**Pipe inspection crawler: product brief**

**Who needs it, and why**
- Drain survey crews inspect sewers that nobody can enter. They need a tethered, wheeled camera robot that drives along the pipe, stops at a defect and looks at it closely.
- We expect to sell 200 a year.

**Where it works**
- Round pipes of 225 to 600 mm bore, wet, with grit and steps of up to 20 mm at the joints.
- Under up to 3 m of water, IP68. A leak must show at the operator's desk before water reaches the electronics.

**What it must do**
- Drive at 15 m/min or more, forwards and back, steer, and pull 50 N of tether drag.
- Turn the view from straight ahead to any point on the pipe wall within 5 s, and look back at least 120° from straight ahead. The view may be turned the same way without limit.
- Carry its own light, with no glare in the picture.
- Have no outside leads that can snag.

**Size and handling**
- At most 560 mm long with the camera in any position, to fit the manhole chamber.
- At most 12 kg. It is lowered on two ropes, and each attachment must bear 300 N.
- It must survive a recovery pull of 1.5 kN from behind and a push of 150 N on the camera head.

**What it connects to**
- The existing reel: 48 V, 70 W continuous, one RS-485 pair and one video pair, through an eight-pin connector with an M16 x 1.5 thread.

**Service**
- Crews change wheels and wheel-shaft seals with hand tools, without opening the electronics.

**Who makes it**
- A small precision machine shop with its own assembly bench.
- Tooling is limited to two simple moulds. Fitters work with hand tools and a small press.

# The design

**What a 225 mm pipe leaves**

The smallest pipe sets the cross-section. I want large wheels for the 20 mm steps, and a wheel in a round pipe rides on its outer shoulder. With 180 mm over the hubs and a 15 mm shoulder, a 130 mm wheel puts the pipe's centre 78 mm above the plane under the tyres. The tyres' upper shoulders then clear the wall by 14 mm. A 160 mm wheel of the same width would touch it there, so 130 it is.

Four wheels 220 mm apart would let the belly, 26 mm above the floor, ground on any higher ridge. I add a middle pair of 88 mm, 18.5 mm clear of a flat floor. They touch first and are driven. All three wheels of a side turn at one speed, so a middle tyre runs at 88/130, or 68%, of the others' surface speed and scrubs while it touches. I accept that for short crossings.

**Two motors in a 51 mm room**

Steering by speed difference needs one drive per side. Six small motors would mean six sets of leads and little torque each. One 36 mm gearmotor per side gives 3 N m at 46 rpm, and 6 at peak. Two side by side need 72 mm, but the walls of the gear cases leave only 51. They therefore lie nose to nose along the body, each turning its middle axle through a mitre pair.

From there five spur gears a side, module 1.25 with 44 teeth, reach the end wheels. A chain would need a tensioner and room for its slack. At peak the tooth force is 6 / 0.0275 = 218 N, or about 64 MPa at the root of a 7 mm wide tooth, easy for 42CrMo4. The mitre teeth see 466 N and about 170 MPa; their fatigue life must be worked out before release. Each motor's mitre gear runs between its gearbox and a bearing in a central post, so the gearbox doesn't carry the tooth force on an overhung shaft.

At 225 mm the tyre rolls on a radius of 59.7 mm, which gives 17.2 m/min. At 600 mm the radius is 64.5, the speed 18.6 m/min and the rated pull 6 / 0.0645 = 93 N. Grip is the tighter limit. Ten kilograms wedge into a 225 pipe with 152 N on the tyres, but in a 600 pipe with only 102 N, so 50 N of drag needs a friction of 0.33 and 0.49.

**Keeping water out, and knowing when it comes in**

Seals alone would leak unseen. I fill the housings with dry gas at 0.5 bar and put pressure sensors inside, so a leak blows outward and is reported. At 5 °C the gas still has 1.51 x 278/293 - 1.01 = 0.42 bar, which balances 4.3 m of water. Hot, at 84 °C, it reaches 0.83 bar, and that is the load case for every cover so far. Relief valves open only at 1 bar, which careless filling can reach, so before release covers, windows and shaft seals must be worked out and proof-tested for the pressure at which the valves carry off the whole filling flow. That may cost thicker walls and other shaft seals, as these are rated for 1 bar. Head and body are separate rooms, parted by a potted feed-through, so one leak doesn't drown both.

Each axle has a double-lip seal pressed into the side plate from outside. With the wheel off it can be changed, while lid and gear case stay shut. The axles are 316 against rust, but DIN 3760 asks for at least 45 HRC under the lips, and grit scores softer steel. Axles and spindle therefore need a hard coating there.

**A head that turns without end**

Rotating about an axis along the pipe and panning across it reaches the whole wall. A cable loop would need end stops, and outside it would snag, so the leads pass through slip rings in both joints.

The rotate motor's 25 rpm through 17 and 53 teeth gives 48°/s. Half a turn takes 3.75 s, and since the pan goes both ways, a quarter turn is enough. Its rated 0.5 N m becomes 1.56 before losses; I count on 1.3. The pan motor turns a worm and a 40-tooth wheel at 30°/s, 3 s for a right angle and 4.5 s for 135°, and the worm holds the view without power. The pod, an estimated 0.7 kg some 11 mm off the axis, needs 0.08 N m of the 0.3 rated. The drag of its two glide rings must be measured; above 0.22 N m the pan needs a stronger motor.

People will grab the head, and pipes will knock it. Both gears are therefore held by disc springs and slip, at 2.5 N m for rotate and 0.5 for pan. A magnet on the pan trunnion and inclinometers in head and body restore the true angles after a slip. A cross push of 150 N on the camera face loads the 25 mm spindle bearing 5.2 times, since the face is 131.5 mm ahead of it and the rear bush only 31 behind. That is 790 N, or 910 N when the pod is tilted so that its corner leads, against a static rating of about 4.5 kN.

The pod's corners sweep 62 mm about the pan axis and pass the fork's root by 1.5 mm, so the pan needs no stop; the controller keeps it to 135° each way.

Lens and lamps have separate windows, with a metal wall between them. One shared pane would lead lamp light into the lens. The lens gets sapphire; the lamp ring is polycarbonate.

**Made by cutting, except the tyres**

At 200 a year I mill the housings from 6061-T6, with corner radii that suit ordinary end mills. They are still bare, and in sewage, beside stainless screws, need anodising. Their threads end blind or lie outside the O-rings, except for the valves and grease plugs, which have seals of their own. Axles, spindle and trunnions are turned and ground; gears are hobbed. Thin washers, stays and lifting eyes are laser cut. Only the two tyres, in NBR, need moulds, and they use up the allowance. Motors, bearings, seals, slip rings, camera, valves and connector are bought.

**Pulling it out**

The recovery pull enters an M10 eye in the 10 mm stainless rear plate, 43 mm above the floor. The plate's lower screws are at 40.5 and the upper ones at 86.5, so the lower pair takes 95%: 710 N on each M5, or 50 MPa. The lifting eyes stand on the lid's sides, 47 mm ahead of the middle axle, because the head draws the balance forward.

**Leads, assembly and service**

A lead runs from the tether's connector in the rear plate to a power board that makes 24 V for the wheels and 12 V for the head. A control board sits ahead of it on an aluminium carrier, which also takes their heat to the hull. The head's plug has nine ways and the drives' have eight, so they can't be swapped.

Bearings, post and motors go into the open body first, then axles, gears and side plates. The head is built on the bench and pushed into the nose. Two shoulder screws under the lid lock it there, so nobody can free it while the body holds gas. Boards, lid, gas fill and wheels follow. The price is that changing a head is workshop work.

**Check against the brief**

Three changes that I call for before release are not in the model yet: hard seal tracks, anodised housings, and whatever the check at the valves' full-flow pressure asks of walls, windows and shaft seals. Until these pass it, safety against careless filling is missed.

- Pipe range: fits from 225 to 600 mm. In the smallest, a floor step of 20 mm cuts the 14 mm over the tyres to 3.6. At 600 the lens sits about 210 mm below the pipe's centre, as there is no lift.
- Steps of 20 mm: belly clearance met at 26 mm, with the head upright and looking ahead. Turned and panned down, the head comes within about 7 mm of a flat floor and some 17 mm of a 600 pipe's invert, and would strike a step. The controller therefore brings the head upright and ahead before it lets the wheels turn, which costs up to 4.5 s after each look and rules out driving with the view turned. Only if the head is jammed may the operator override this, to drive the crawler out, and a head jammed low can then still strike a step. That hazard is open, and the buyer must be asked about it. Climbing grip to be tested.
- Speed: met, 17.2 m/min at the slowest. Steering, which skids the tyres, is to be tested.
- Tether drag of 50 N: the motors meet it; grip on slime to be tested.
- View: 135° and endless rotation met; the 4.5 s at most depend on the pan seals' drag.
- Light: to be tested. The LEDs give an estimated 550 lm, and the slots pass perhaps a third to a half.
- Snagging: met, no outside leads on the crawler.
- 3 m of water and leak warning: met by the gas pressure; IP68 to be tested.
- Length: met without the reel's plug, 505 mm at the worst pan angle with the tow eye. Plug and cable bend have 100 mm behind the rear plate; the buyer must say whether they fit.
- Mass: 10 kg estimated, to be weighed.
- Lifting, 300 N: met; the eye sees about 48 MPa and its two M3 screws 150 N each, or 30 MPa, where stainless steel bears 200. How level it hangs is to be tested.
- Recovery pull: met; the eye is rated for 230 kg, or 2.26 kN.
- Head push: met; the bearing sees 910 N and the worst M3 screw of the spindle's flange about 300 N, or 60 MPa, and the joints yield by slipping.
- Supply: connector and lines met, but the video pair needs an isolating transformer in the reel, which the buyer has yet to allow. The 70 W is an estimate, to be tested. Short peaks near 140 W (2.9 A) exceed it: unless the reel is shown to bear them, the drivers' current limit must come down.
- Service: met, but a seal change lets the body's gas out, and it must be refilled.
- Tooling: met, two moulds.

design.py (build123d, millimetres) builds the pieces and their assembly, and ends with product, the parts list, where each made piece names the folder of its shop programs. Its other words: bodies: what moves as one, the first standing still; joins: how the copies of a body hold; joints: a tree, each at 0 in the pose drawn; flexible: thin and springy; couples: gears, screws, belts and cables; rolls: how it runs on the floor; cables: drawn only; order: each copy with the way it comes from, and how far; show: about six seconds of the product at work; along: threaded on before the wire is fixed; yearly: how many are made in a year; spec: the ratings, loads, sizes and flows of such a product; drives: what moves each axis; tools: tool points with their payload. Part 1 of 4:

FILE: design.py
"""Six-wheel pipe inspection crawler with a pan-and-rotate camera head. x forward, y left, z up."""

import functools
import math

from build123d import *


# ---------------------------------------------------------------- threads and seals
THREADS = {1.6: (0.35, 1.25), 2: (0.4, 1.6), 2.5: (0.45, 2.05), 3: (0.5, 2.5), 4: (0.7, 3.3), 5: (0.8, 4.2), 6: (1, 5), 8: (1.25, 6.8)}  # pitch, tap drill
CLEAR = {1.6: 1.8, 2: 2.4, 2.5: 2.9, 3: 3.4, 4: 4.5, 5: 5.5, 6: 6.6}
CAP_HEAD = {1.6: (3, 1.5), 2: (3.8, 1.5), 2.5: (4.5, 2), 3: (5.5, 2.5), 4: (7, 3), 5: (8.5, 4), 6: (10, 5)}  # ISO 4762: head, key
COUNTERBORE = {2.5: 5, 3: 6, 4: 7.5, 6: 10.5}
SUNK_HEAD = 2.24  # ISO 10642: head diameter over thread diameter
DRILL_POINT = 140
GROOVES = {1: (1.6, 0.78), 1.5: (2, 1.15), 2: (2.7, 1.5)}  # O-ring cord: groove width, depth
LEAD_IN, PRESS, LIGHT_PRESS = 0.4, 0.02, 0.01  # chamfer at a seat's mouth; how far a press fit's hole is under size, and one for a bearing with thin rings
SEAL_SLOPE = 30  # of a lead-in that an O-ring passes

# ---------------------------------------------------------------- body
AXLE_PITCH, AXLE_Z, MID_AXLE_Z = 110, 65, 62.5
BODY_L, BODY_W, BODY_R = 300, 90, 6  # the tail is as long as the nose
NOSE_X, SIDE_Y = BODY_L / 2, BODY_W / 2
BELLY_Z, SEAM_Z, BELLY_EDGE = 26, 101.5, 1.5
CHIN_R, CHIN_SLOPE = 75, 30  # the end faces are rounded below, to clear the pipe
ROOM_L, ROOM_W, ROOM_R = 264, 51, 8.5  # motor room
FLOOR_Z, PAD_Z, PAD_L, PAD_W = 38, 40, 46, 17  # floor, and the pad on it that carries the bearing post and stops the motor bulkheads
DECK_Z, LEDGE_L = 83, 10  # the board carrier lies on the bulkheads and on a ledge in the tail
LID_SEAL_OFF = 3.5  # from the room to the middle of the lid's O-ring
HEAD_Z = 70
NOSE_BORES, NOSE_STEP = (47, 45), 12.8  # the nose housing's O-ring passes the screws in the wider bore
NOSE_SCREW, NOSE_SCREW_AT, NOSE_SCREW_SINK = (6, 40, 5, 9.5), (-8, 25.3), 5  # ISO 7379: shoulder, its length, thread, its length; under the lid, so the head cannot be freed while the body holds gas
NOSE_SCREWS = [(NOSE_X + NOSE_SCREW_AT[0], way * NOSE_SCREW_AT[1]) for way in (-1, 1)]
TAIL_BORE = 24

# ---------------------------------------------------------------- gear cases and axles; heights count outward from the centre plane
IDLER_Z = (AXLE_Z + MID_AXLE_Z) / 2
AXLES = [(-AXLE_PITCH, AXLE_Z), (0, MID_AXLE_Z), (AXLE_PITCH, AXLE_Z)]
IDLERS = [(-AXLE_PITCH / 2, IDLER_Z), (AXLE_PITCH / 2, IDLER_Z)]
CASE_R, CASE_WAIST, CASE_SEAL_OFF = 29.5, 10, 2
CASE_Y, PLATE_Y = 31.5, 40  # floor of the gear case, inner face of the side plate
PLATE_L, PLATE_Z, PLATE_R, PLATE_PLAY = 287, (29, 98.5), 12, 0.15
PLATE_SCREWS = [(way * x, z) for way in (-1, 1) for x in (AXLE_PITCH / 4, 3 * AXLE_PITCH / 4, 135) for z in (35.5, 92)]
GREASE_PLUG = (-60.5, 90)
JACK_THREADS = [(-91, 33.5), (74.5, 95)]  # M4, plugged, outside the seal: they push the side plate off
INNER_BEARING, AXLE_BEARING, AXLE_SEAL = (12, 21, 5), (15, 28, 7), (15, 24, 7)  # 6801, 6902, shaft seal
INNER_BEARING_Y, COLLAR_Y, AXLE_BEARING_Y, AXLE_SEAL_Y = CASE_Y - INNER_BEARING[2], 40.5, 41.5, 56.3
INNER_LIP_D, SEAL_WEB_D, COLLAR_D = 19, 21, 18  # the seal goes in from the wheel's side, against a web, and the hub covers it
BOSSES = [(33.5, 51.5), (28, 56.8)]  # diameter and top of the steps round bearing and seal
AXLE_D, JOURNAL_D, AXLE_END_Y, MID_END_Y, HUB_Y = INNER_BEARING[0], AXLE_BEARING[0], 68, 64, 57.3  # the journal runs on into a large wheel's hub, as its pilot
AXLE_HEX, AXLE_HEX_D, AXLE_HEX_L, AXLE_CONE_L = 12, 13.1, 6, 1.7  # the cone behind the hexagon leads the seal's lips on, to DIN 3760
WHEEL_SCREW_L, AXLE_RELIEF, AXLE_FLOAT = 20, 8, 0.2  # the thread begins so deep that the screw has length to stretch; end float between the bearings
AXLE_KEY, AXLE_KEY_Y = (4, 8, 2.5, 1.8), 36  # DIN 6885: width, length, depth in shaft and hub
GEAR_M, GEAR_Z, GEAR_FACE, GEAR_HUB_D = 1.25, 44, (32.25, 39.25), 14.8
BACKLASH = 0.1  # of the module, on each gear
IDLER_PIN, IDLER_PIN_Y, IDLER_BUSH, IDLER_HUB_D = (8, 16), 26.5, (8, 12, 8), 18
IDLER_Y = (CASE_Y + PLATE_Y - IDLER_BUSH[2]) / 2

# ---------------------------------------------------------------- wheel drives
MOTOR_Y, MOTOR_X = 3.5, 27  # off centre, and the gearbox's face
DRIVE_MOTOR = dict(d=36, gearbox=39.5, can=36, boss=(22, 2.5), circle=28, screw=3, deep=7, shaft=8, flat=7, cut=15, out=20)
MITRE_M, MITRE_Z, MITRE_FACE, MITRE_BACK, MITRE_HUB_D, MITRE_FRONT, MITRE_SCREW = 1.5, 20, 6, 22, 18, 11.7, 19.3  # from the cone's apex
THRUST_WASHER, SHAFT_BEARING, SHAFT_BEARING_X = (8.2, 18, 1), (8, 16, 5), 6.2  # behind the motor's mitre gear, and the 688 on the shaft's end ahead of it
POST, POST_RELIEF_D, POST_SCREWS = (18.8, 26, 33), 13, [(0, -4.5), (0, 4.5)]  # length, width, height
BULKHEAD_Z, BULKHEAD_PLAY, BULKHEAD_TOWER, FOOT_H = (-15, 4), 0.05, 17.2, 24  # from the gearbox's face; half width above the foot, which is screwed to the floor from above
MOTOR_FEET = [(way * x, way * 21.2) for way in (1, -1) for x in (27.5, 37.5)]  # on the roomy side
MOTOR_LEAD = (71, 40)  # behind the face, and its angle above the roomy side

# ---------------------------------------------------------------- wheels
HUB_FACE_Y, HUB_D, HUB_BORE, HUB_CIRCLE, HUB_SCREWS = 90, 70, 32, 54, 6
RING_Y, RING_SEAT_Y, RING_PILOT = 83, 85.7, (37, 2)
HUB_WEB, HUB_FLANGE_Y, HUB_BARREL_D, HUB_NECK_D = 2, (65.5, 72), 42, 26  # the web is clamped between the axle's end and the washer
HUB_FLOOR_Y, MID_FLOOR_Y = AXLE_END_Y + HUB_WEB, MID_END_Y + HUB_WEB
TYRE = dict(d=130, back=66, face=89.5, shoulder=15, lugs=30, lug=5.3, deep=5.5, wall=50.5, bore=HUB_BARREL_D, rim=HUB_D, web=(HUB_FLANGE_Y[1], RING_Y), circle=HUB_CIRCLE, screws=HUB_SCREWS, screw=4)
MID_FACE_Y, MID_HUB_D, MID_DISH_D, MID_CIRCLE, MID_SCREWS = 69.5, 54, 30, 44, 3
MID_FLANGE_Y, MID_BARREL_D, MID_BARREL_Y, MID_RING_Y, MID_HOLLOW_D, MID_RING_BORE = 66.5, 38, 52.5, (49.5, 54), 30, 35
MID_TYRE = dict(d=88, back=50, face=69, shoulder=8, lugs=30, lug=4.2, deep=3, wall=36.5, bore=MID_BARREL_D, rim=MID_HUB_D, web=(MID_RING_Y[1], MID_FLANGE_Y), circle=MID_CIRCLE, screws=MID_SCREWS, screw=3)
TYRE_SQUEEZE, TYRE_STRETCH, TYRE_EDGE = 0.3, 0.025, 2
HEX_PLAY, HEX_CORNER, PILOT_PLAY = 0.06, 1.6, 0.03
WHEEL_WASHER = (6.4, 18, 1.6)
WHEEL_ANGLES = (8, 72, 0)  # rear, middle, front

# ---------------------------------------------------------------- lid, front cover, eyes, rear plate
LID_EDGE_Z, LID_TOP_Z = 108, 125.5
LID_ROWS = [(LID_EDGE_Z, -NOSE_X, NOSE_X, SIDE_Y, BODY_R), (117.5, -146.5, 144.5, 32.5, 12), (121.5, -144.5, 133, 24, 12), (LID_TOP_Z, -141.5, 5, 15.5, 12)]  # height, rear, front, half width, corner
LID_CEILING_Z, LID_SEAT_Z, LID_SCREW_Y, LID_END_X, LID_NOTCH_X, LID_NOTCH_W = 111.5, 106.5, 37.5, 141.5, 124, 9
LID_SCREWS = [(x, way * LID_SCREW_Y) for x in (-LID_END_X, -72, 8, 72, LID_NOTCH_X, LID_END_X) for way in (-1, 1)] + [(-LID_END_X, 0), (LID_END_X, 0)]
LID_ROOM_W = 46  # keeps a wall between the room and the blanked holes
LID_RELIEF = (-44, 33, 2)  # from, to, depth: the sides are eased beside the middle wheels
LID_PLUGS, LID_PLUG_Z = [(-94, -26), (-94, 26)], 116  # blanked holes for a rear lamp
HATCH_X, HATCH_L, HATCH_W, HATCH_R, HATCH_Z, HATCH_T, HATCH_BEVEL = 96, 57, 42, 12, 118, 5, 6
HATCH_OPENING, HATCH_SEAL_OFF = (44, 20, 7), 2.2
HATCH_SCREWS, HATCH_SEAT = [(x, y) for x in (-14, 14) for y in (-16.5, 16.5)], 1.5
VALVE_X = 18.5
EYE_X, EYE_W, EYE_T, EYE_Z, EYE_R, EYE_HOLE = 47, 24, 5, (99.5, 131), 10, (13, 121)
EYE_SCREWS = [(-6.5, 104.8), (6.5, 104.8)]
TAIL_PLATE, TAIL_PLATE_Z = (68, 69, 12, 10), 63.5  # width, height, corner, thickness
TAIL_SCREWS, TAIL_RING = [(y, z) for y in (-28, 28) for z in (-23, 23)], (28, 2)  # the screws clear the tow eye's ring
SOCKET_Z, TOW_Z = 79, 43  # the eye clears a 25 plug at any angle
SOCKET_THREAD, SOCKET_SHANK, SOCKET_FLAT, SOCKET_NUT = (16, 1.5), 15, 7.25, (19, 2.8)  # a flat keys it in the plate, and its nut lies inside the seal
TOW_THREAD, TOW_SHANK, TOW_HOLE, TOW_ROOM_D = (10, 1.5), 17, 10.5, 20
TOW_NUT, TOW_NUT_SEAT = (16, 8.4, 11.4), (24, 6)  # ISO 7040: flats, hexagon, height. If the eye is wrenched round, its nut turns with it
TAIL_VALVE, TAIL_VALVE_ROOM_D = (19, -1.5), 13  # the body's relief valve stands in a hole of the rear plate

# ---------------------------------------------------------------- rotate joint; lengths count forward from the nose
ROLL = 4.5
NOSE_BEARING, NOSE_BEARING_X, NOSE_SEAL = (25, 42, 9), -11.5, (30, 45, 7)  # 6905, which locates the spindle, and shaft seal
NOSE_CLIP, NOSE_CLIP_GROOVE = dict(thick=1.75, back=4.1, lug=5.9, gap=7.1, hole=2.5), (44.5, 1.85)  # DIN 472 42
SPINDLE_BUSH, BUSH_PLAY = (18, 20, 8), 0.04  # the spindle's tail runs in the rotate bulkhead, 31 behind the bearing
NOSE_FLANGE, NOSE_BOSS, NOSE_REAR_X, NOSE_SHOULDER_D, NOSE_RING_X, NOSE_PLAY, NOSE_SLOT_PLAY = (59, 5), (53, 8.5), -19.5, 37.5, -15.7, 0.04, 0.1
SPINDLE_END, SPINDLE_FLANGE, SPINDLE_CIRCLE, SPINDLE_NECK_D, SPINDLE_RING = -41.7, (47, 9.5, 14), 39, 10, (20, 1.5)
SPINDLE_CONE = (27.2, 20)  # leads the seal's lips on, to DIN 3760: its small end, which is the bearing's shoulder, and its slope
SPINDLE_THREAD, SPINDLE_THREAD_X, SPINDLE_FLATS, SPINDLE_NUT = (20, 1), -33.3, 18.5, (26, 3)
SPACER_D, SPACER_X = 28.5, -20
FEED_THROUGH, FEED_RECESS, FEED_RING, FEED_RING_Z = (16, 12), (11, 4), (13.5, 1.5), 4  # shuts the spindle's bore: head and body each hold their own gas
SLIP_RING, SLIP_RING_X, SLIP_STUB, SLIP_SCREW_X = (12.5, 24), -12, (5, 4, 7.5), -15.5  # capsule and its front; stub: diameter, flats, length
ROTATE_STAY, ROTATE_STAY_AT = (15, 7, 2.5), 60  # holds that stub, behind the bulkhead: reach, width, screw; its angle
ROTATE_WASHER_T, ROTATE_FACE = 1.5, 5
ROTATE_SPRING = (20.4, 40, 1, 1.9)  # DIN 2093 C 40, pressed from 2.3 to 1.9 high, 650 N: the nut is set so that the gear slips at 2.5 N m
ROTATE_M, ROTATE_Z, ROTATE_PINION_Z = 0.8, 53, 17
ROTATE_CENTRES = ROTATE_M * (ROTATE_Z + ROTATE_PINION_Z) / 2
ROTATE_MOTOR = dict(d=22, gearbox=25.5, can=40, boss=(12, 2), circle=17, screw=2.5, deep=4, shaft=4, flat=3.5, cut=8, out=12)
ROTATE_MOTOR_X, ROTATE_T, ROTATE_WALL, ROTATE_TOP = 113, 8, 3, (32, 110.8)  # tower: width, height
PINION_HUB, PINION_JOURNAL_D, PINION_PILOT_D, PINION_RELIEF_D = (11, 6), 7, 3, 4.2  # its D bore is broached from the pilot hole, and relieved beyond the shaft
BRIDGE, BRIDGE_WALL, BRIDGE_LEG = (15.7, 10.5), 2.5, 5  # the pinion's outer bearing: length, height
ROTATE_FEET = [(ROTATE_MOTOR_X + ROTATE_WALL - ROTATE_T / 2, y) for y in (-21.7, 21.7)]

# ---------------------------------------------------------------- fork; lengths count from the pan axis
PAN_X, TILT = 237.5, 19
ARM_R, ARM_ROOT_H, FORK_BACK, FORK_ROOT, FORK_CORNER, FORK_FILLET = 29.5, 63, -76.5, -63.5, 5, 8.5
ARM_Y, ARM_SEAM_Y, COVER_Y = 30, 37, 47
COVER_BEVEL, COVER_ROLL, COVER_BLENDS = (8, 6), (24, 2.5), (6, 2)  # across and deep: the edge, and the roll-off toward the root
COVER_SCREWS, COVER_SEAT_Y = [(x, way * z) for x, z in ((-71.5, 26.5), (-31.5, 23), (11.8, 19.7)) for way in (-1, 1)], 39.5
ARM_ROOM, ARM_SEAL_OFF = (-71.5, 18), 1.9  # rear end and radius
ARM_BULGE, ARM_BULGE_R, ARM_BLEND = (-1.5, 14.5), (9, 6.5), 8  # middle; radius at the seam and at the ceiling; the O-ring bends on three cords and more
COVER_STEP_Y, COVER_CEILING_Y, COVER_CEILING_X, COVER_RECESS = 43.3, 45.3, -60, (16, 45.7)
CROSS_HOLE, ROOT_HOLE = (-68.5, 6), (13, -66)  # place and diameter; diameter and floor
HEAD_VALVE_X, VALVE_SEAT, VALVE_SLOT, VALVE_HEAD = -69.5, 29, 12.4, (11.4, 6.5)  # the seat lies under the root's rounding, flat all round the valve's seal
PAN_BUSH, PAN_BUSH_Y, PAN_PLAY = (14, 21, 4.6), 33, 0.05  # bronze, which bears the knocks on the pod
PAN_BUSH_PRESS, PAN_BUSH_CLOSES = 0.05, 0.03  # it is turned so much over size outside, and inside by what its bore closes as it is pressed in
PAN_SEAL, GRIT_LIP_D = (14, 18.9, 2.2), 14.5  # groove of a rotary glide ring, between the grit lip and the bush
PAN_RANGE, PAN_FLOAT = 135, 0.1  # the controller's range; end float at each bush
TRUNNION_D, TRUNNION_BORE, TRUNNION_END_Y, TRUNNION_RING_Y, TRUNNION_COLLAR_D = 10, 5.5, 20.6, 22.7, 18
TRUNNION_NECK, TRUNNION_FLAT, TRUNNION_SCREW_Y = (12, 24.5), (4.4, 3.8), 26.3  # the set screw enters a bore wider than the O-ring: diameter and floor
TRUNNION_CONE, TRUNNION_MOUTH = (30.3, 25), 0.8  # the cone that opens the seal: its large end and slope; the pod's lead-in, which clears it
PAN_RING, PAN_RING_Y, PAN_RING_STUB, PAN_RING_SCREW_Y = (6.5, 11), 29.5, (4, 2, 2.5), 35.5  # slip ring in the left trunnion; stub: diameter, flats, length
MAGNET, MAGNET_Y, MAGNET_SINK, ANGLE_SENSOR_X = (8, 12, 3), 38.5, 0.5, -14.5  # gives the head board the pod's true angle
PAN_STAY, STAY_T, STAY_SPACER = (14, 6, 2), 0.8, (2.2, 4, 5)  # holds the slip ring's stub: reach, width, screw
WORM_M, WORM_WHEEL_Z, WORM_D, WORM_Y, WORM_WHEEL_FACE, WORM_AT = 0.6, 40, 7.2, 40, 3, 240
CLUTCH_SPRING = (10.2, 20, 0.5, 0.95)  # DIN 2093 C 20, pressed from 1.15 to 0.95 high, 165 N: the nut is set so that the wheel slips at 0.5 N m
CLUTCH_SPIGOT_D, CLUTCH_WASHER_T, CLUTCH_THREAD, CLUTCH_FLATS, CLUTCH_NUT = 14, 0.8, (10, 0.5), 8.8, (12, 2)
WORM_LEAD, WORM_CENTRES = math.pi * WORM_M, (WORM_M * WORM_WHEEL_Z + WORM_D) / 2
WORM_HELIX = math.degrees(math.atan(WORM_M / WORM_D))
WORM_SHOULDER, WORM_THREAD, WORM_COLLAR, WORM_NECK_D = -5.4, (-4.2, 4.2), (7.2, 10.6), 5.5  # along its axis
WORM_THRUST, WORM_FLOAT = (3, 8, 3.5), 0.1  # a thrust ball bearing F3-8M at each end
PAN_MOTOR, PAN_MOTOR_SCREWS, PAN_SHAFT = (12, 10, 32), 9, dict(shaft=3, flat=2.5, cut=9, out=10, deep=4)  # N20: width, thickness, length
BRACKET, BRACKET_WALL, BRACKET_GAP = (7.5, 23.4, 6), 2, 14.2  # length, width, height
PAN_MOTOR_S = WORM_COLLAR[1] + WORM_FLOAT + WORM_THRUST[2] + BRACKET_WALL
BRACKET_SCREWS = [(PAN_MOTOR_S + 2.7, way * 9.4) for way in (-1, 1)]
STEADY, STEADY_SINK, STEADY_EAR = (4, 11), 1, 3  # the worm's outer bearing: width, length
STEADY_AT = (WORM_SHOULDER - WORM_THRUST[2] - STEADY[0] / 2, -1.5)
NEST_Y, NEST_W = 34.5, 6.8

# ---------------------------------------------------------------- camera pod; x across, y up, z along the lens from the pan axis
LENS_RISE, POD_W, POD_CROWN, POD_CORNER = 11, 58.6, 58, 12.5
POD_REAR, POD_FRONT = (-36, 68), (27.5, 79.5)  # place and height
FACE_Z, FACE_EDGE = 37, 2
WINDOW_D, WINDOW_EDGE, LIGHT_SLOT, LIGHT_SPAN = 28.4, 1, (18, 22.5), 72
GLASS, GLASS_SEAT, WINDOW_RING, GLASS_GAP = (32.5, 3), 32.6, (30, 1), 0.15  # the lens has a window of its own; the O-rings alone press on the windows
LIGHT_WALL_D, LIGHT_WALL_RING = 34.2, (34, 1)  # the bezel's wall between lens and lamps
LAMP_WINDOW, LAMP_WINDOW_SEAT, LAMP_WINDOW_RING = (34.3, 50, 3), 50.2, (47, 1.5)  # bore, diameter, thickness
BAFFLE_T, BAFFLE_RECESS, BAFFLE_TUBE, BAFFLE_SPIGOT = 3.5, 47.6, (24.8, 26.6), (32.3, 0.6)  # its tube stands round the lens, and its spigot inside the bezel's wall
LAMP_BOARD, LAMP_PAD, LAMP_PAD_BORE = (27, 47.2, 1), (1, 0.8), 37  # board: bore, diameter, thickness; pad: free, squeezed
POD_ROOM, POD_FLANGE_Z, POD_WINDOW_D, POD_NOTCH = (42, 48, 6.5), 24.5, 24.6, (13, 23.5)
LAMP_TAB = (5, 28)  # width and reach of the lamp board's tab, which clocks it and the baffle
POD_SEAL_OFF, BEZEL_SEAL_IN = 1.9, 2.1
BEZEL_SCREWS = [(x, y) for x in (-17.6, 17.6) for y in (-20.6, 20.6)]
BACK_T, BACK_EDGE, BACK_SEAT, BACK_HOLLOW, BACK_SCREWS = 11, 8, 1.5, 5, [(x, y) for x in (-9, 9) for y in (-29.5, 29.5)]
POD_VALVE = (0, -LENS_RISE)  # the head's fill valve, in the rear cover
CAMERA, CAMERA_LENS, CAMERA_SCREWS = (33, 37, 54), (24, 6.5), [(x, y) for x in (-14, 14) for y in (-15.5, 15.5)]

# ---------------------------------------------------------------- boards
CARRIER_X, CARRIER_W, CARRIER_T, CARRIER_BOSS = (-131, 42), 50, 3, (7, 4)
BOARD_Z, BOARD_W, BOARD_T = DECK_Z + CARRIER_T + CARRIER_BOSS[1], 47, 1.6
POWER_BOARD_X, CONTROL_BOARD_X, BOARD_HOLE_IN = (-112, -43), (-35, 42), 3.7
CARRIER_SCREWS = [(-127, -16), (-127, 16)]  # two of the control board's screws go on into the motor bulkheads, so the carrier lifts out with its boards
CARRIER_WINDOWS = [(-117.5, 0, 10, 22), (-39, -26, 7.6, 20)]
HEAT_PAD, HEAT_PAD_T = (16, 12, 2), (1, 0.8)  # length, width, corner; free and squeezed
HEAT_PADS = {"+24V": (-79, 13.5), "+12V": (-79, -9.5), "left drive": (-7, -13.5), "right drive": (16, 12.5)}  # under the converters and drivers
BRAKE_RESISTOR, BRAKE_RESISTOR_AT, BRAKE_RESISTOR_EAR = (21, 15.8, 5), (-84, -17.3), 6  # TO-247, on the floor; its screw, so far from its end
PLUG_TOP = BOARD_Z + BOARD_T + 8
PLUGS = {"tether": (-99, 0), "brake": (-60, 2), "link out": (-49, 3.5), "link in": (-29, 3.5), "left drive": (-20, -11), "right drive": (29, 10), "head": (29, -12), "rotate": (38, 0)}
HEAD_PLUGS = {"slip ring": (-52, -6.5), "pan": (-52, 6), "pod": (-23, -5.5)}  # their mouths
LAMP_PLUG, LAMP_CIRCLE, LAMPS = (0, 21), sum(LIGHT_SLOT), 12
HEAD_BOARD, HEAD_BOARD_X, HEAD_BOARD_HOLES = (49, 34, 1), -36.5, [(-21.5, 14), (21.5, -14)]


def polar(r, angle):
    return r * math.cos(math.radians(angle)), r * math.sin(math.radians(angle))


def circle_of(d, count, start=0):
    return [polar(d / 2, start + 360 * k / count) for k in range(count)]


def board_holes(ends):
    return [(x, way * (BOARD_W / 2 - BOARD_HOLE_IN)) for x in (ends[0] + BOARD_HOLE_IN, ends[1] - BOARD_HOLE_IN) for way in (-1, 1)]


# ================================================================ features
def chamfered(corners):
    """A closed outline of (r, z); a third number chamfers that corner."""
    points = []
    for before, corner, after in zip(corners[-1:] + corners[:-1], corners, corners[1:] + corners[:1]):
        for other in (before, after) if len(corner) > 2 else ():
            share = corner[2] / math.dist(corner[:2], other[:2])
            points.append(tuple(a + (b - a) * share for a, b in zip(corner[:2], other[:2])))
        points += [corner] if len(corner) == 2 else []
    return points


def half_section(corners):
    """The face that is revolved about z."""
    return Face(Wire.make_polygon([(r, 0, z) for r, z in chamfered(corners)]))


def cutter(*corners):
    """A hole's shape, with its mouth at z = 0, from the mouth down; it reaches 30 above."""
    return Solid.revolve(half_section([(0, 30), (corners[0][0], 30), *corners]), 360, Axis.Z)


def drill_tip(d):
    return d / 2 / math.tan(math.radians(DRILL_POINT / 2))


def tap_depths(d, engaged):
    """Depth of the thread and of the drilled hole for a screw that enters so far."""
    thread = round(engaged + 1.5 * THREADS[d][0] + 0.1, 1)
    return thread, round(thread + 1.5 * THREADS[d][0] + 0.1, 1)


def tapped(d, engaged):
    (thread, hole), core = tap_depths(d, engaged), THREADS[d][1]
    return [(d / 2, 0), (d / 2, -thread), (core / 2, -thread), (core / 2, -hole), (0, -hole - drill_tip(core))]


def plain(d, depth):
    return [(d / 2, 0), (d / 2, -depth), (0, -depth)]


def seat(d, depth, lead=LEAD_IN):
    return [(d / 2 + lead, 0), (d / 2, -lead), (d / 2, -depth), (0, -depth)]


def run_of(rise, slope=SEAL_SLOPE):
    """Length of a cone."""
    return rise / math.tan(math.radians(slope))


def seal_seat(d, depth, lead):
    return [(d / 2 + lead, 0), (d / 2, -run_of(lead)), *plain(d, depth)[1:]]


def countersunk(d, depth, sink=0):
    mouth = SUNK_HEAD * d / 2 + sink
    return [(mouth, 0), (CLEAR[d] / 2, CLEAR[d] / 2 - mouth), (CLEAR[d] / 2, -depth), (0, -depth)]


def holes(plane, points, corners, open_above=False):
    """Cuts a hole at each point of the plane, against its normal; open_above clears the way down to it."""
    tool = cutter(*corners) if open_above else Solid.revolve(half_section([(0, 0), *corners]), 360, Axis.Z)
    add([plane.location * Pos(*p) * tool for p in points], mode=Mode.SUBTRACT)


def counterbores(plane, points, d, depth):
    """The screws' heads bear on the plane."""
    holes(plane, points, [(COUNTERBORE[d] / 2, 0), (CLEAR[d] / 2, 0), (CLEAR[d] / 2, -depth), (0, -depth)], open_above=True)


def prism(sketch, z0, z1, plane=Plane.XY, mode=Mode.ADD):
    """Extrudes a sketch between two heights above the plane."""
    extrude((plane.offset(z0).location * sketch).faces(), amount=z1 - z0, dir=plane.z_dir, mode=mode)


def pocket(sketch, z0, z1, plane=Plane.XY):
    prism(sketch, z0, z1, plane, Mode.SUBTRACT)


def rounded_box(length, width, r, at=(0, 0)):
    with BuildSketch() as box:
        with Locations(at):
            RectangleRounded(length, width, r)
    return box.sketch


def disc(d, at=(0, 0)):
    with BuildSketch() as round_face:
        with Locations(at):
            Circle(d / 2)
    return round_face.sketch


def band(outline, middle, cord):
    """An O-ring groove along outline(middle), where outline takes how far it is grown."""
    return outline(middle + GROOVES[cord][0] / 2) - outline(middle - GROOVES[cord][0] / 2)


def ring_path(ring):
    """The outline of an O-ring (bore, cord), for band."""
    return lambda grow: disc(ring[0] + ring[1] + 2 * grow)


def underside(z):
    """A plane that looks down, with x as it is: its y is -y."""
    return Plane((0, 0, z), x_dir=(1, 0, 0), z_dir=(0, 0, -1))


def tooth_flank(m, teeth, thin):
    """(radius, angle from the tooth's middle) up one involute flank, 20 degrees."""
    pitch = m * teeth / 2
    base, root, tip = pitch * math.cos(math.radians(20)), pitch - 1.25 * m, pitch + m
    involute = lambda r: math.tan(math.acos(min(base / r, 1))) - math.acos(min(base / r, 1))
    low = max(base, root)
    radii = [root] * (root < low) + [low + (tip - low) * (k / 4) ** 1.5 for k in range(5)]
    return [(r, math.degrees((math.pi * m / 2 - thin) / (2 * pitch) + involute(pitch) - involute(r))) for r in radii]


def gear_face(m, teeth):
    """A spur gear's outline, with a tooth on +x."""
    flank, step, edges = tooth_flank(m, teeth, BACKLASH * m), 360 / teeth, []
    for middle in (k * step for k in range(teeth)):
        up, down = ([Vector(*polar(r, middle + way * a)) for r, a in flank] for way in (-1, 1))
        for side in (up, down):
            edges += [Edge.make_spline(side[-5:])] + [Edge.make_line(*side[:2])] * (len(side) > 5)
        edges.append(Edge.make_three_point_arc(up[-1], polar(flank[-1][0], middle), down[-1]))
        edges.append(Edge.make_three_point_arc(down[0], polar(flank[0][0], middle + step / 2), polar(flank[0][0], middle + step - flank[0][1])))
    return Face(Wire.combine(edges)[0])


def hub_keyway(d, key):
    """DIN 6885, toward +x."""
    with BuildSketch() as way:
        Rectangle(d / 2 + key[3], key[0], align=(Align.MIN, Align.CENTER))
    return way.sketch


def two_flats(d, flats):
    """A round with a flat toward +y and -y."""
    with BuildSketch() as shape:
        Circle(d / 2)
        Rectangle(2 * d, flats, mode=Mode.INTERSECT)
    return shape.sketch


def one_flat(d, flat, corner=0):
    """A round with a flat so far toward +x."""
    with BuildSketch() as shape:
        Circle(d / 2)
        with Locations((flat, 0)):
            Rectangle(d, d, align=(Align.MIN, Align.CENTER), mode=Mode.SUBTRACT)
        if corner:
            fillet(shape.vertices().group_by(Axis.X)[-1], corner)
    return shape.sketch


def hexagon(flats, corner=0):
    with BuildSketch() as shape:
        RegularPolygon(flats / 2, 6, major_radius=False)
        if corner:
            fillet(shape.vertices(), corner)
    return shape.sketch


# ================================================================ outer shapes
def chin_cut(way):
    """The cone that rounds the lower edge of the nose (1) or tail (-1)."""
    back = 20 * math.tan(math.radians(CHIN_SLOPE))
    cone = Solid.revolve(half_section([(CHIN_R, 0), (CHIN_R + 20, -back), (CHIN_R + 20, 1), (CHIN_R, 1)]), 360, Axis.Z)
    return Plane((way * NOSE_X, 0, BELLY_Z + CHIN_R), x_dir=(0, 0, 1), z_dir=(way, 0, 0)).location * cone


@functools.cache
def body_skin():
    with BuildPart() as skin:
        prism(rounded_box(BODY_L, BODY_W, BODY_R), BELLY_Z, SEAM_Z)
        chamfer(skin.edges().group_by(Axis.Z)[0], BELLY_EDGE)
        add([chin_cut(1), chin_cut(-1)], mode=Mode.SUBTRACT)
    return skin.part


def lid_sections(count):
    """Heights and outlines of the crown, which follows the rows as a Bezier curve does its poles."""
    blend = lambda t: [sum(math.comb(3, k) * t**k * (1 - t) ** (3 - k) * size for k, size in enumerate(sizes)) for sizes in zip(*LID_ROWS)]
    return [(z, rounded_box(front - rear, 2 * half, r, ((front + rear) / 2, 0))) for z, rear, front, half, r in (blend(k / (count - 1)) for k in range(count))]


@functools.cache
def lid_skin():
    with BuildPart() as skin:
        loft([Pos(Z=z) * section for z, section in lid_sections(25)])
        prism(rounded_box(BODY_L, BODY_W, BODY_R), SEAM_Z, LID_EDGE_Z)
    return skin.part


def hatch_outline(grow=0):
    return rounded_box(HATCH_L + 2 * grow, HATCH_W + 2 * grow, HATCH_R + grow)


def hatch_skin():
    with BuildPart() as skin:
        prism(hatch_outline(), 0, HATCH_T)
        chamfer(skin.edges().group_by(Axis.Z)[-1], HATCH_BEVEL, HATCH_BEVEL * math.tan(math.radians(30)), reference=skin.faces().sort_by(Axis.Z)[-1])
    return skin.part


def arm_outline(rounded=FORK_CORNER):
    """Seen from the side: round about the pan axis, a little taller at the root."""
    corner = Vector(FORK_BACK, ARM_ROOT_H / 2)
    touch = math.degrees(math.atan2(corner.Y, corner.X) - math.acos(ARM_R / corner.length))
    with BuildSketch() as outline:
        with BuildLine():
            Polyline(polar(ARM_R, touch), corner, (corner.X, -corner.Y), polar(ARM_R, -touch))
            ThreePointArc(polar(ARM_R, -touch), (ARM_R, 0), polar(ARM_R, touch))
        make_face()
        if rounded:
            fillet(outline.vertices().group_by(Axis.X)[0], rounded)
    return outline.sketch


@functools.cache
def cover_skin():
    """Heights count outward from the fork's centre plane."""
    with BuildPart() as skin:
        prism(arm_outline(0), ARM_SEAM_Y, COVER_Y)
        top = skin.faces().sort_by(Axis.Z)[-1]
        chamfer(top.edges().sort_by(Axis.X)[1:], *COVER_BEVEL, reference=top)
        for height, r in zip((COVER_Y - COVER_BEVEL[1], COVER_Y), COVER_BLENDS):
            fillet([e for e in skin.edges() if abs(e.center().Z - height) < 0.01 and e.center().X > FORK_BACK + 1], r)
        with BuildSketch(Plane.XZ):  # roll-off toward the root
            with BuildLine():
                start, end = (FORK_BACK + COVER_ROLL[0], COVER_Y), (FORK_BACK, COVER_Y - COVER_ROLL[1])
                TangentArc(start, end, tangent=(-1, 0))
                Polyline(end, (end[0], COVER_Y + 1), (start[0], COVER_Y + 1), start)
            make_face()
        extrude(amount=ARM_ROOT_H, both=True, mode=Mode.SUBTRACT)
        pocket(arm_outline(0) - arm_outline(), ARM_SEAM_Y, COVER_Y)
    return skin.part


def pod_section(height, grow=0):
    """Flat sides, crowned above and below."""
    with BuildSketch() as section:
        Rectangle(POD_W + 2 * grow, 2 * height)
        for way in (-1, 1):
            with Locations((0, way * (height / 2 - POD_CROWN))):
                Circle(POD_CROWN + grow, mode=Mode.INTERSECT)
        fillet(section.vertices(), POD_CORNER + grow)
    return section.sketch


@functools.cache
def pod_skin():
    with BuildPart() as skin:
        loft([Pos(Z=z) * pod_section(height) for z, height in (POD_REAR, POD_FRONT)], ruled=True)
    return skin.part


def light_slots(grow=0):
    with BuildSketch() as slots:
        for k in range(4):
            SlotArc(Edge.make_circle(sum(LIGHT_SLOT) / 2, start_angle=90 * k - LIGHT_SPAN / 2, end_angle=90 * k + LIGHT_SPAN / 2), LIGHT_SLOT[1] - LIGHT_SLOT[0] + 2 * grow)
    return slots.sketch


def bezel_skin():
    with BuildPart() as skin:
        prism(pod_section(POD_FRONT[1]), POD_FRONT[0], FACE_Z)
        fillet(skin.edges().group_by(Axis.Z)[-1], FACE_EDGE)
        pocket(light_slots(), POD_FRONT[0], FACE_Z)
        holes(Plane.XY.offset(FACE_Z), [(0, 0)], seat(WINDOW_D, FACE_Z - POD_FRONT[0], WINDOW_EDGE))
    return skin.part


def back_skin():
    with BuildPart() as skin:
        prism(pod_section(POD_REAR[1]), POD_REAR[0] - BACK_T, POD_REAR[0])
        fillet(skin.edges().group_by(Axis.Z)[0], BACK_EDGE)
    return skin.part


def tyre(d, back, face, shoulder, lugs, lug, deep, wall, bore, rim, web, circle, screws, screw):
    """Solid rubber, with lugs that wrap the outer shoulder. It is stretched over the hub, and its web squeezed by the ring."""
    r, web_in, web_out = d / 2, web[0] - TYRE_SQUEEZE, web[1] + TYRE_SQUEEZE
    bore, rim = (round(size * (1 - TYRE_STRETCH), 1) for size in (bore, rim))
    with BuildSketch(Plane.XZ) as section:
        Polygon((bore / 2, web_in), (rim / 2, web_in), (rim / 2, back), (r, back), (r, face), (rim / 2, face), (rim / 2, web_out), (bore / 2, web_out), align=None)
        fillet(section.vertices().group_by(Axis.X)[-1].sort_by(Axis.Y)[-1], shoulder)
        fillet(section.vertices().group_by(Axis.X)[-1].sort_by(Axis.Y)[0], TYRE_EDGE)
    with BuildSketch(Plane.XZ) as tread:  # what the grooves take away
        with BuildLine():
            heel, knee = (wall, face - deep / 3), (r - deep, face - shoulder)
            TangentArc(knee, heel, tangent=(0, 1))
            Polyline(heel, (wall, face + 1), (r + 1, face + 1), (r + 1, back - 1), (r - deep - 2, back - 1), (r - deep, back + 1), knee)
        make_face()
    with BuildPart() as groove:
        revolve(tread.sketch.face(), Axis.Z, 360 / lugs)
        with PolarLocations(r / 2, 2, 0, 360 / lugs, endpoint=True):
            Box(r + 4, lug, 4 * face, mode=Mode.SUBTRACT)
    with BuildPart() as rubber:
        revolve(section.sketch.face(), Axis.Z)
        add([Rot(Z=360 * k / lugs) * groove.part for k in range(lugs)], mode=Mode.SUBTRACT)
        holes(Plane.XY.offset(face), circle_of(circle, screws), plain(screw + 0.2, face - back))
    return rubber.part


def eye_outline():
    with BuildSketch() as outline:
        with Locations((0, sum(EYE_Z) / 2)):
            Rectangle(EYE_W, EYE_Z[1] - EYE_Z[0])
        fillet(outline.vertices().group_by(Axis.Y)[-1], EYE_R)
        fillet(outline.vertices().group_by(Axis.Y)[0], 3)
        with Locations((0, EYE_HOLE[1])):
            Circle(EYE_HOLE[0] / 2, mode=Mode.SUBTRACT)
    return outline.sketch


# ================================================================ frames
SIDES = [Plane.XZ.location, Rot(Z=180) * Plane.XZ.location]  # right, left: z points outward
FORK = Pos(PAN_X, 0, HEAD_Z) * Rot(X=ROLL)
ARMS = [FORK * Plane.XZ.location, FORK * Rot(X=180) * Plane.XZ.location]  # right, left
POD = FORK * Rot(Y=-TILT)
LENS = POD * Plane((0, 0, LENS_RISE), x_dir=(0, 1, 0), z_dir=(1, 0, 0)).location
NOSE = Plane((NOSE_X, 0, HEAD_Z), x_dir=(0, 1, 0), z_dir=(1, 0, 0))  # y up
TAIL = Plane((-NOSE_X, 0, TAIL_PLATE_Z), x_dir=(0, -1, 0), z_dir=(-1, 0, 0))  # y up
SPINDLE = NOSE.location * Rot(Z=ROLL + 90)  # x up
MOTORS = [Rot(Z=turn) * Plane((MOTOR_X, -MOTOR_Y, MID_AXLE_Z), x_dir=(0, -1, 0), z_dir=(-1, 0, 0)).location for turn in (0, 180)]  # right, left
ROTATE_UNIT = NOSE.offset(ROTATE_MOTOR_X - NOSE_X).location
ROTATE_SHAFT = ROTATE_UNIT * Pos(0, ROTATE_CENTRES)
TRUNNIONS = [POD * Plane.XZ.location, POD * Rot(Z=180) * Plane.XZ.location]  # right, left
WORM_UNIT = Pos(*polar(WORM_CENTRES, WORM_AT)) * Rot(Z=WORM_AT - 90)  # in the right arm: x along the worm, y away from the wheel
WORM_AXIS = ARMS[0] * WORM_UNIT * Plane((0, 0, WORM_Y), x_dir=(0, -1, 0), z_dir=(1, 0, 0)).location  # x toward the wheel


# ================================================================ body and covers
def gear_case(grow=0):
    """Round each of the five gears, with a waist between them."""
    with BuildSketch() as case:
        with Locations(*AXLES, *IDLERS):
            Circle(CASE_R + grow)
        fillet([v for v in case.vertices() if abs(v.Y - IDLER_Z) > 5], CASE_WAIST - grow)
    return case.sketch


def plate_outline(grow=0):
    return rounded_box(PLATE_L + 2 * grow, PLATE_Z[1] - PLATE_Z[0] + 2 * grow, PLATE_R + grow, (0, sum(PLATE_Z) / 2))


def room_outline(grow=0):
    return rounded_box(ROOM_L + 2 * grow, ROOM_W + 2 * grow, ROOM_R + grow)


def room_levels():
    """Outline and floor of each depth of the motor room."""
    deep = rounded_box(ROOM_L - LEDGE_L, ROOM_W, ROOM_R, (LEDGE_L / 2, 0))
    return [(room_outline(), DECK_Z), (deep, PAD_Z), (deep - rounded_box(PAD_L, PAD_W, 1), FLOOR_Z)]


NOSE_SCREW_HOLE = (NOSE_SCREW[0] + 0.1, NOSE_SCREW_SINK + NOSE_SCREW[1] + 1)  # diameter and depth of its plain part
NOSE_SCREW_THREAD = (Plane.XY.offset(SEAM_Z - NOSE_SCREW_HOLE[1]), NOSE_SCREWS, NOSE_SCREW[2], NOSE_SCREW[3] - 1)
TAIL_WAY = NOSE_X - ROOM_L / 2 + LEDGE_L + 1  # from the tail into the motor room
FLOOR_THREADS = [(Plane.XY.offset(FLOOR_Z), ROTATE_FEET + MOTOR_FEET, 4, 6), (Plane.XY.offset(PAD_Z), POST_SCREWS, 4, 7), (Plane.XY.offset(FLOOR_Z), [BRAKE_RESISTOR_AT], 3, 5)]


def make_body():
    with BuildPart() as body:
        add(body_skin())
        for outline, floor in room_levels():
            pocket(outline, floor, SEAM_Z)
        pocket(band(room_outline, LID_SEAL_OFF, 2), SEAM_Z - GROOVES[2][1], SEAM_Z)
        holes(Plane.XY.offset(SEAM_Z), LID_SCREWS, tapped(3, 5))
        holes(Plane.XY.offset(DECK_Z), CARRIER_SCREWS, tapped(3, 5))
        for plane, points, d, engaged in FLOOR_THREADS + [NOSE_SCREW_THREAD]:
            holes(plane, points, tapped(d, engaged))
        for side in map(Plane, SIDES):
            pocket(plate_outline(PLATE_PLAY), PLATE_Y, SIDE_Y, side)
            pocket(gear_case(), CASE_Y, PLATE_Y, side)
            wall = CASE_Y - ROOM_W / 2
            holes(side.offset(CASE_Y), AXLES, seat(INNER_BEARING[1] - LIGHT_PRESS, INNER_BEARING[2]))
            holes(side.offset(CASE_Y), AXLES, plain(INNER_LIP_D, wall + 1))
            holes(side.offset(CASE_Y), IDLERS, seat(IDLER_PIN[0] - PRESS, wall + 1))
            holes(side.offset(PLATE_Y), PLATE_SCREWS, tapped(3, 5))
        holes(NOSE, [(0, 0)], seat(NOSE_BORES[0], NOSE_STEP, 1))
        holes(NOSE.offset(-NOSE_STEP), [(0, 0)], seat(NOSE_BORES[1], NOSE_X - ROOM_L / 2 + ROOM_R - NOSE_STEP, 0.8))
        holes(Plane.XY.offset(SEAM_Z), NOSE_SCREWS, plain(COUNTERBORE[6], NOSE_SCREW_SINK))
        holes(Plane.XY.offset(SEAM_Z), NOSE_SCREWS, plain(*NOSE_SCREW_HOLE))
        holes(TAIL, [(0, SOCKET_Z - TAIL_PLATE_Z)], seat(TAIL_BORE, TAIL_WAY))
        holes(TAIL, TAIL_SCREWS, tapped(5, 10))
        holes(TAIL, [(0, TOW_Z - TAIL_PLATE_Z)], plain(TOW_ROOM_D, TOW_SHANK - TAIL_PLATE[3] + 1))
        holes(TAIL, [TAIL_VALVE], tapped(5, 5))
        holes(TAIL, [TAIL_VALVE], plain(THREADS[5][1], TAIL_WAY))  # gas way
    return body.part


def hatch_opening(grow=0):
    return rounded_box(HATCH_OPENING[0] + 2 * grow, HATCH_OPENING[1] + 2 * grow, HATCH_OPENING[2] + grow)


def lid_room():
    return rounded_box(ROOM_L, LID_ROOM_W, ROOM_R)


def lid_notches():
    """Open to the sides."""
    return [rounded_box(LID_NOTCH_W, 30, LID_NOTCH_W / 2 - 1, (LID_NOTCH_X, way * (LID_SCREW_Y + 15 - LID_NOTCH_W / 2))) for way in (-1, 1)]


def lid_reliefs():
    start, end, deep = LID_RELIEF
    return [rounded_box(end - start, 20, 6.5, ((start + end) / 2, way * (SIDE_Y - deep + 10))) for way in (-1, 1)]


def eye_screws(side):
    return [(EYE_X * (1 - 2 * side) + x, z) for x, z in EYE_SCREWS]


def make_lid():
    top = LID_TOP_Z + 1
    with BuildPart() as lid:
        add(lid_skin())
        pocket(lid_room(), SEAM_Z, LID_CEILING_Z)  # room for the boards
        pocket(Pos(HATCH_X, 0) * hatch_outline(0.2), HATCH_Z, top)
        pocket(Pos(HATCH_X, 0) * hatch_opening(), SEAM_Z, top)
        holes(Plane((HATCH_X, 0, HATCH_Z)), HATCH_SCREWS, tapped(2.5, 3.5))
        for notch in lid_notches():
            pocket(notch, LID_SEAT_Z, top)
        for relief in lid_reliefs():
            pocket(relief, SEAM_Z, top)
        counterbores(Plane.XY.offset(LID_SEAT_Z), LID_SCREWS, 3, LID_SEAT_Z - SEAM_Z)
        holes(Plane.XY.offset(LID_PLUG_Z), LID_PLUGS, [(COUNTERBORE[3] / 2, 0), *tapped(3, 4)], open_above=True)
        for k, side in enumerate(SIDES):
            holes(Plane(side).offset(SIDE_Y), eye_screws(k), tapped(3, 7))
    return lid.part

def make_front_cover():
    with BuildPart() as cover:
        add(hatch_skin())
        pocket(band(hatch_opening, HATCH_SEAL_OFF, 1.5), 0, GROOVES[1.5][1])
        counterbores(Plane.XY.offset(HATCH_SEAT), HATCH_SCREWS, 2.5, HATCH_SEAT)
        holes(Plane.XY.offset(HATCH_T), [(VALVE_X, 0)], plain(5, HATCH_T))  # M5 for the fill valve
    return cover.part


def make_side_plate():
    with BuildPart() as plate:
        prism(plate_outline(), PLATE_Y, SIDE_Y)
        for axle in AXLES:
            for d, top in BOSSES:
                prism(disc(d, axle), SIDE_Y, top)
        pocket(band(gear_case, CASE_SEAL_OFF, 1.5), PLATE_Y, PLATE_Y + GROOVES[1.5][1])
        flipped = lambda points: [(x, -z) for x, z in points]
        shoulder = AXLE_BEARING_Y + AXLE_BEARING[2]
        holes(underside(PLATE_Y), flipped(AXLES), seat(AXLE_BEARING[1] - PRESS, shoulder - PLATE_Y))
        holes(Plane.XY.offset(BOSSES[1][1]), AXLES, seat(AXLE_SEAL[1], BOSSES[1][1] - AXLE_SEAL_Y + AXLE_SEAL[2]))
        holes(underside(PLATE_Y), flipped(AXLES), plain(SEAL_WEB_D, 20))
        holes(underside(PLATE_Y), flipped(IDLERS), seat(IDLER_PIN[0] + 0.04, 3))
        holes(Plane.XY.offset(SIDE_Y), PLATE_SCREWS, countersunk(3, SIDE_Y - PLATE_Y))
        holes(Plane.XY.offset(SIDE_Y), JACK_THREADS, plain(4, SIDE_Y - PLATE_Y))
        holes(Plane.XY.offset(SIDE_Y), [GREASE_PLUG], [(SUNK_HEAD * 3 / 2, 0), (1.5, 1.5 - SUNK_HEAD * 3 / 2), *plain(3, SIDE_Y - PLATE_Y)[1:]])
    return plate.part


def socket_hole():
    return Pos(0, SOCKET_Z - TAIL_PLATE_Z) * one_flat(SOCKET_THREAD[0] + 0.2, SOCKET_FLAT + 0.1, 2.1)


def make_rear_plate():
    width, height, r, thick = TAIL_PLATE
    socket, eye, outer = (0, SOCKET_Z - TAIL_PLATE_Z), (0, TOW_Z - TAIL_PLATE_Z), Plane.XY.offset(thick)
    with BuildPart() as plate:
        prism(rounded_box(width, height, r), 0, thick)
        chamfer(plate.edges().group_by(Axis.Z)[-1], 1)
        pocket(Pos(*socket) * band(ring_path(TAIL_RING), 0, 2), 0, GROOVES[2][1])
        pocket(socket_hole(), 0, thick)
        pocket(disc(TOW_NUT_SEAT[0], eye), 0, TOW_NUT_SEAT[1])
        holes(outer, [eye], plain(TOW_HOLE, thick))
        holes(outer, [TAIL_VALVE], plain(TAIL_VALVE_ROOM_D, thick))
        holes(outer, TAIL_SCREWS, plain(CLEAR[5], thick))
    return plate.part


def make_lifting_eye():
    with BuildPart() as eye:
        prism(eye_outline(), 0, EYE_T)
        holes(Plane.XY.offset(EYE_T), EYE_SCREWS, countersunk(3, EYE_T))
    return eye.part


def carrier_outline():
    with BuildSketch() as outline:
        add(rounded_box(CARRIER_X[1] - CARRIER_X[0], CARRIER_W, ROOM_R - 0.5, (sum(CARRIER_X) / 2, 0)))
        with Locations((CARRIER_X[1] - 10, 0)):
            RectangleRounded(20, CARRIER_W, 2)
    return outline.sketch


BOARD_POSTS = board_holes(POWER_BOARD_X) + board_holes(CONTROL_BOARD_X)
THROUGH_POSTS = [(x, y) for x, y in board_holes(CONTROL_BOARD_X) if x * y < 0]  # over the motor bulkheads
BULKHEAD_BOLTS = [(abs(x), -abs(y)) for x, y in THROUGH_POSTS]  # one bulkhead serves both sides
TAPPED_POSTS = [post for post in BOARD_POSTS if post not in THROUGH_POSTS]
PLATEAU_TOP = CARRIER_T + CARRIER_BOSS[1] - HEAT_PAD_T[1]


def heat_pad_outline(at=(0, 0)):
    return rounded_box(*HEAT_PAD, at)


def carrier_windows():
    return [rounded_box(length, width, 3.5, (x, y)) for x, y, length, width in CARRIER_WINDOWS]


def make_board_carrier():
    """Leads the boards' heat to the bulkheads and the ledge."""
    top = CARRIER_T + CARRIER_BOSS[1]
    with BuildPart() as carrier:
        prism(carrier_outline(), 0, CARRIER_T)
        for post in BOARD_POSTS:
            prism(disc(CARRIER_BOSS[0], post), CARRIER_T, top)
        for place in HEAT_PADS.values():
            prism(heat_pad_outline(place), CARRIER_T, PLATEAU_TOP)
        for window in carrier_windows():
            pocket(window, 0, CARRIER_T)
        holes(Plane.XY.offset(top), TAPPED_POSTS, plain(2.5, top))
        holes(Plane.XY.offset(top), THROUGH_POSTS, plain(CLEAR[2.5], top))
        holes(Plane.XY.offset(CARRIER_T), CARRIER_SCREWS, countersunk(3, CARRIER_T))
    return carrier.part


def make_heat_pad():
    with BuildPart() as pad:
        prism(heat_pad_outline(), 0, HEAT_PAD_T[0])
    return pad.part


# ================================================================ wheel drives
def gearbox_holes(motor):
    return circle_of(motor["circle"], 4, 45)


def motor_bulkhead_outline():
    """About the motor's axis; +x is the side that it drives."""
    half, low, top = ROOM_W / 2 - BULKHEAD_PLAY, FLOOR_Z - MID_AXLE_Z, DECK_Z - MID_AXLE_Z
    with BuildSketch() as outline:
        with Locations((-MOTOR_Y, (low + top) / 2)):
            Rectangle(2 * half, top - low)
        chamfer(outline.vertices(), 1)
    return outline.sketch


# Seen from above, with x and y as they are for the right motor
BULKHEAD_TOP = Plane((-MOTOR_Y, DECK_Z - MID_AXLE_Z, MOTOR_X), x_dir=(0, 0, -1), z_dir=(0, 1, 0))
BULKHEAD_FOOT, BULKHEAD_BOLT = FLOOR_Z + FOOT_H - DECK_Z, (2.5, 7.4)  # under the top; thread for the board's long screw, and how far it enters
PILOT_DEEP = DRIVE_MOTOR["boss"][1] + 0.1


def bulkhead_step():
    """Open to the roomy side."""
    return rounded_box(40, 14, 6.1, (MOTOR_X - sum(BULKHEAD_Z) / 2, BULKHEAD_TOWER + 7))


def make_motor_bulkhead():
    back, face = BULKHEAD_Z
    with BuildPart() as bulkhead:
        prism(motor_bulkhead_outline(), back, face)
        holes(underside(back), [(0, 0)], seat(DRIVE_MOTOR["d"] + 0.4, -back))
        holes(underside(0), [(0, 0)], seat(DRIVE_MOTOR["boss"][0] + 0.05, PILOT_DEEP))
        holes(Plane.XY.offset(face), [(0, 0)], plain(DRIVE_MOTOR["shaft"] + 1, face))  # the web round it backs the thrust washer
        holes(Plane.XY.offset(face), gearbox_holes(DRIVE_MOTOR), countersunk(3, face))
        pocket(bulkhead_step(), BULKHEAD_FOOT, 0, BULKHEAD_TOP)
        holes(BULKHEAD_TOP.offset(BULKHEAD_FOOT), MOTOR_FEET[:2], plain(CLEAR[4], FOOT_H))
        holes(BULKHEAD_TOP, BULKHEAD_BOLTS, tapped(*BULKHEAD_BOLT))
    return bulkhead.part


POST_FACES = [Plane((way * POST[0] / 2, 0, MID_AXLE_Z - PAD_Z), x_dir=(0, way, 0), z_dir=(way, 0, 0)) for way in (1, -1)]  # y up
POST_SEAT, POST_LEG = POST[0] / 2 - SHAFT_BEARING_X, PAD_Z - FLOOR_Z - 0.3


def post_saddle():
    """Straddles the floor's pad."""
    return rounded_box(2 * POST[0], PAD_W + 0.05, 6.1)


def make_bearing_post():
    """Carries the ends of both motor shafts, so that their mitre gears run between two bearings."""
    with BuildPart() as post:
        prism(rounded_box(*POST[:2], 1), -POST_LEG, POST[2])
        pocket(post_saddle(), -POST_LEG, 0)
        for face in POST_FACES:
            holes(face, [(-MOTOR_Y, 0)], seat(SHAFT_BEARING[1] - LIGHT_PRESS, POST_SEAT, 0.3))
            holes(face, [(-MOTOR_Y, 0)], plain(POST_RELIEF_D, POST_SEAT + 1))
        holes(Plane.XY.offset(POST[2]), POST_SCREWS, plain(CLEAR[4], POST[2]))
    return post.part


def axle_end(middle):
    return MID_END_Y if middle else AXLE_END_Y


def axle_profile(middle):
    """The middle axle reaches in to its mitre gear."""
    r, journal, mitre, end = AXLE_D / 2, JOURNAL_D / 2, DRIVE_MOTOR["shaft"] / 2, axle_end(middle)
    start, back, neck = MOTOR_Y + MITRE_FRONT + 0.3, MOTOR_Y + MITRE_BACK, end - AXLE_HEX_L
    inner = [(0, start), (mitre - 0.01, start, 0.5), (mitre - 0.01, back), (r, back, 0.4)] if middle else [(0, INNER_BEARING_Y - 0.5), (r, INNER_BEARING_Y - 0.5, 0.5)]
    return inner + [(r, COLLAR_Y), (COLLAR_D / 2, COLLAR_Y), (COLLAR_D / 2, AXLE_BEARING_Y), (journal, AXLE_BEARING_Y), (journal, neck - AXLE_CONE_L), (AXLE_HEX_D / 2, neck), (AXLE_HEX_D / 2, end, 0.5), (0, end)]


AXLE_SCREW_IN = WHEEL_SCREW_L - WHEEL_WASHER[2] - HUB_WEB


def key_outline(key, at):
    with BuildSketch() as outline:
        with Locations(at):
            SlotOverall(key[1], key[0], rotation=90)
    return outline.sketch


ON_X = Plane.YZ  # a shaft's keyway or flat faces +x: x is the shaft's y, y is its z


def axle(middle):
    end = axle_end(middle)
    with BuildPart() as shaft:
        revolve(half_section(axle_profile(middle)), Axis.Z)
        pocket(disc(2 * AXLE_D) - hexagon(AXLE_HEX), end - AXLE_HEX_L, end)
        pocket(key_outline(AXLE_KEY, (0, AXLE_KEY_Y)), AXLE_D / 2 - AXLE_KEY[2], AXLE_D, ON_X)
        holes(Plane.XY.offset(end), [(0, 0)], tapped(6, AXLE_SCREW_IN))
        holes(Plane.XY.offset(end), [(0, 0)], [*seat(CLEAR[6], AXLE_RELIEF, 0.2)[:-1], (0, -AXLE_RELIEF - drill_tip(CLEAR[6]))])
        if middle:
            flat = DRIVE_MOTOR["flat"] - DRIVE_MOTOR["shaft"] / 2
            with Locations((flat, 0, MOTOR_Y + MITRE_BACK)):
                Box(5, 10, 20, align=(Align.MIN, Align.CENTER, Align.MAX), mode=Mode.SUBTRACT)
    return shaft.part


def make_end_axle():
    return axle(False)


def make_middle_axle():
    return axle(True)


def gear_blank(bore, hub_d, hub, m, teeth, face):
    r = m * (teeth + 2) / 2
    below = [(hub_d / 2, hub[0]), (hub_d / 2, face[0])] * (hub[0] < face[0])
    above = [(hub_d / 2, face[1]), (hub_d / 2, hub[1])] * (hub[1] > face[1])
    return [(bore / 2, hub[0], 0.3), *below, (r, face[0]), (r, face[1]), *above, (bore / 2, hub[1], 0.3)]


AXLE_GEAR = (AXLE_D + 0.02, GEAR_HUB_D, (CASE_Y + AXLE_FLOAT, COLLAR_Y), GEAR_M, GEAR_Z, GEAR_FACE)
IDLER_GEAR = (IDLER_BUSH[1], IDLER_HUB_D, (IDLER_Y, IDLER_Y + IDLER_BUSH[2]), GEAR_M, GEAR_Z, GEAR_FACE)


def toothed(bore, hub_d, hub, m, teeth, face):
    with BuildPart() as gear:
        extrude(Pos(Z=face[0]) * gear_face(m, teeth), amount=face[1] - face[0], dir=(0, 0, 1))
        prism(disc(hub_d), *hub)
        holes(Plane.XY.offset(hub[1]), [(0, 0)], seat(bore, hub[1] - hub[0], 0.3))
        holes(underside(hub[0]), [(0, 0)], seat(bore, 1, 0.3))
    return gear.part


def make_axle_gear():
    with BuildPart() as gear:
        add(toothed(*AXLE_GEAR))
        pocket(hub_keyway(AXLE_D, AXLE_KEY), CASE_Y, COLLAR_Y)
    return gear.part


def make_idler_gear():
    return toothed(*IDLER_GEAR)


# ================================================================ wheels
def hub_socket():
    """Takes the axle's hexagon."""
    return hexagon(AXLE_HEX + HEX_PLAY, HEX_CORNER)


def hub_pilot(end):
    """Diameter and depth of the round bore ahead of the socket, which centres the wheel and takes its tilt."""
    return JOURNAL_D + PILOT_PLAY, end - AXLE_HEX_L - HUB_Y


def wheel_hub_profile():
    low, high = HUB_FLANGE_Y
    pilot, step = RING_PILOT[0] / 2, RING_Y - RING_PILOT[1] - 0.1
    return [(CLEAR[6] / 2, HUB_Y), (HUB_NECK_D / 2, HUB_Y, 0.5), (HUB_NECK_D / 2, HUB_Y + 2), (HUB_BARREL_D / 2, low), (HUB_D / 2, low, 0.5), (HUB_D / 2, high, 0.5), (HUB_BARREL_D / 2, high), (HUB_BARREL_D / 2, RING_Y, 0.5),
            (pilot, RING_Y, 0.3), (pilot, step), (HUB_BORE / 2, step), (HUB_BORE / 2, HUB_FLOOR_Y), (CLEAR[6] / 2, HUB_FLOOR_Y)]
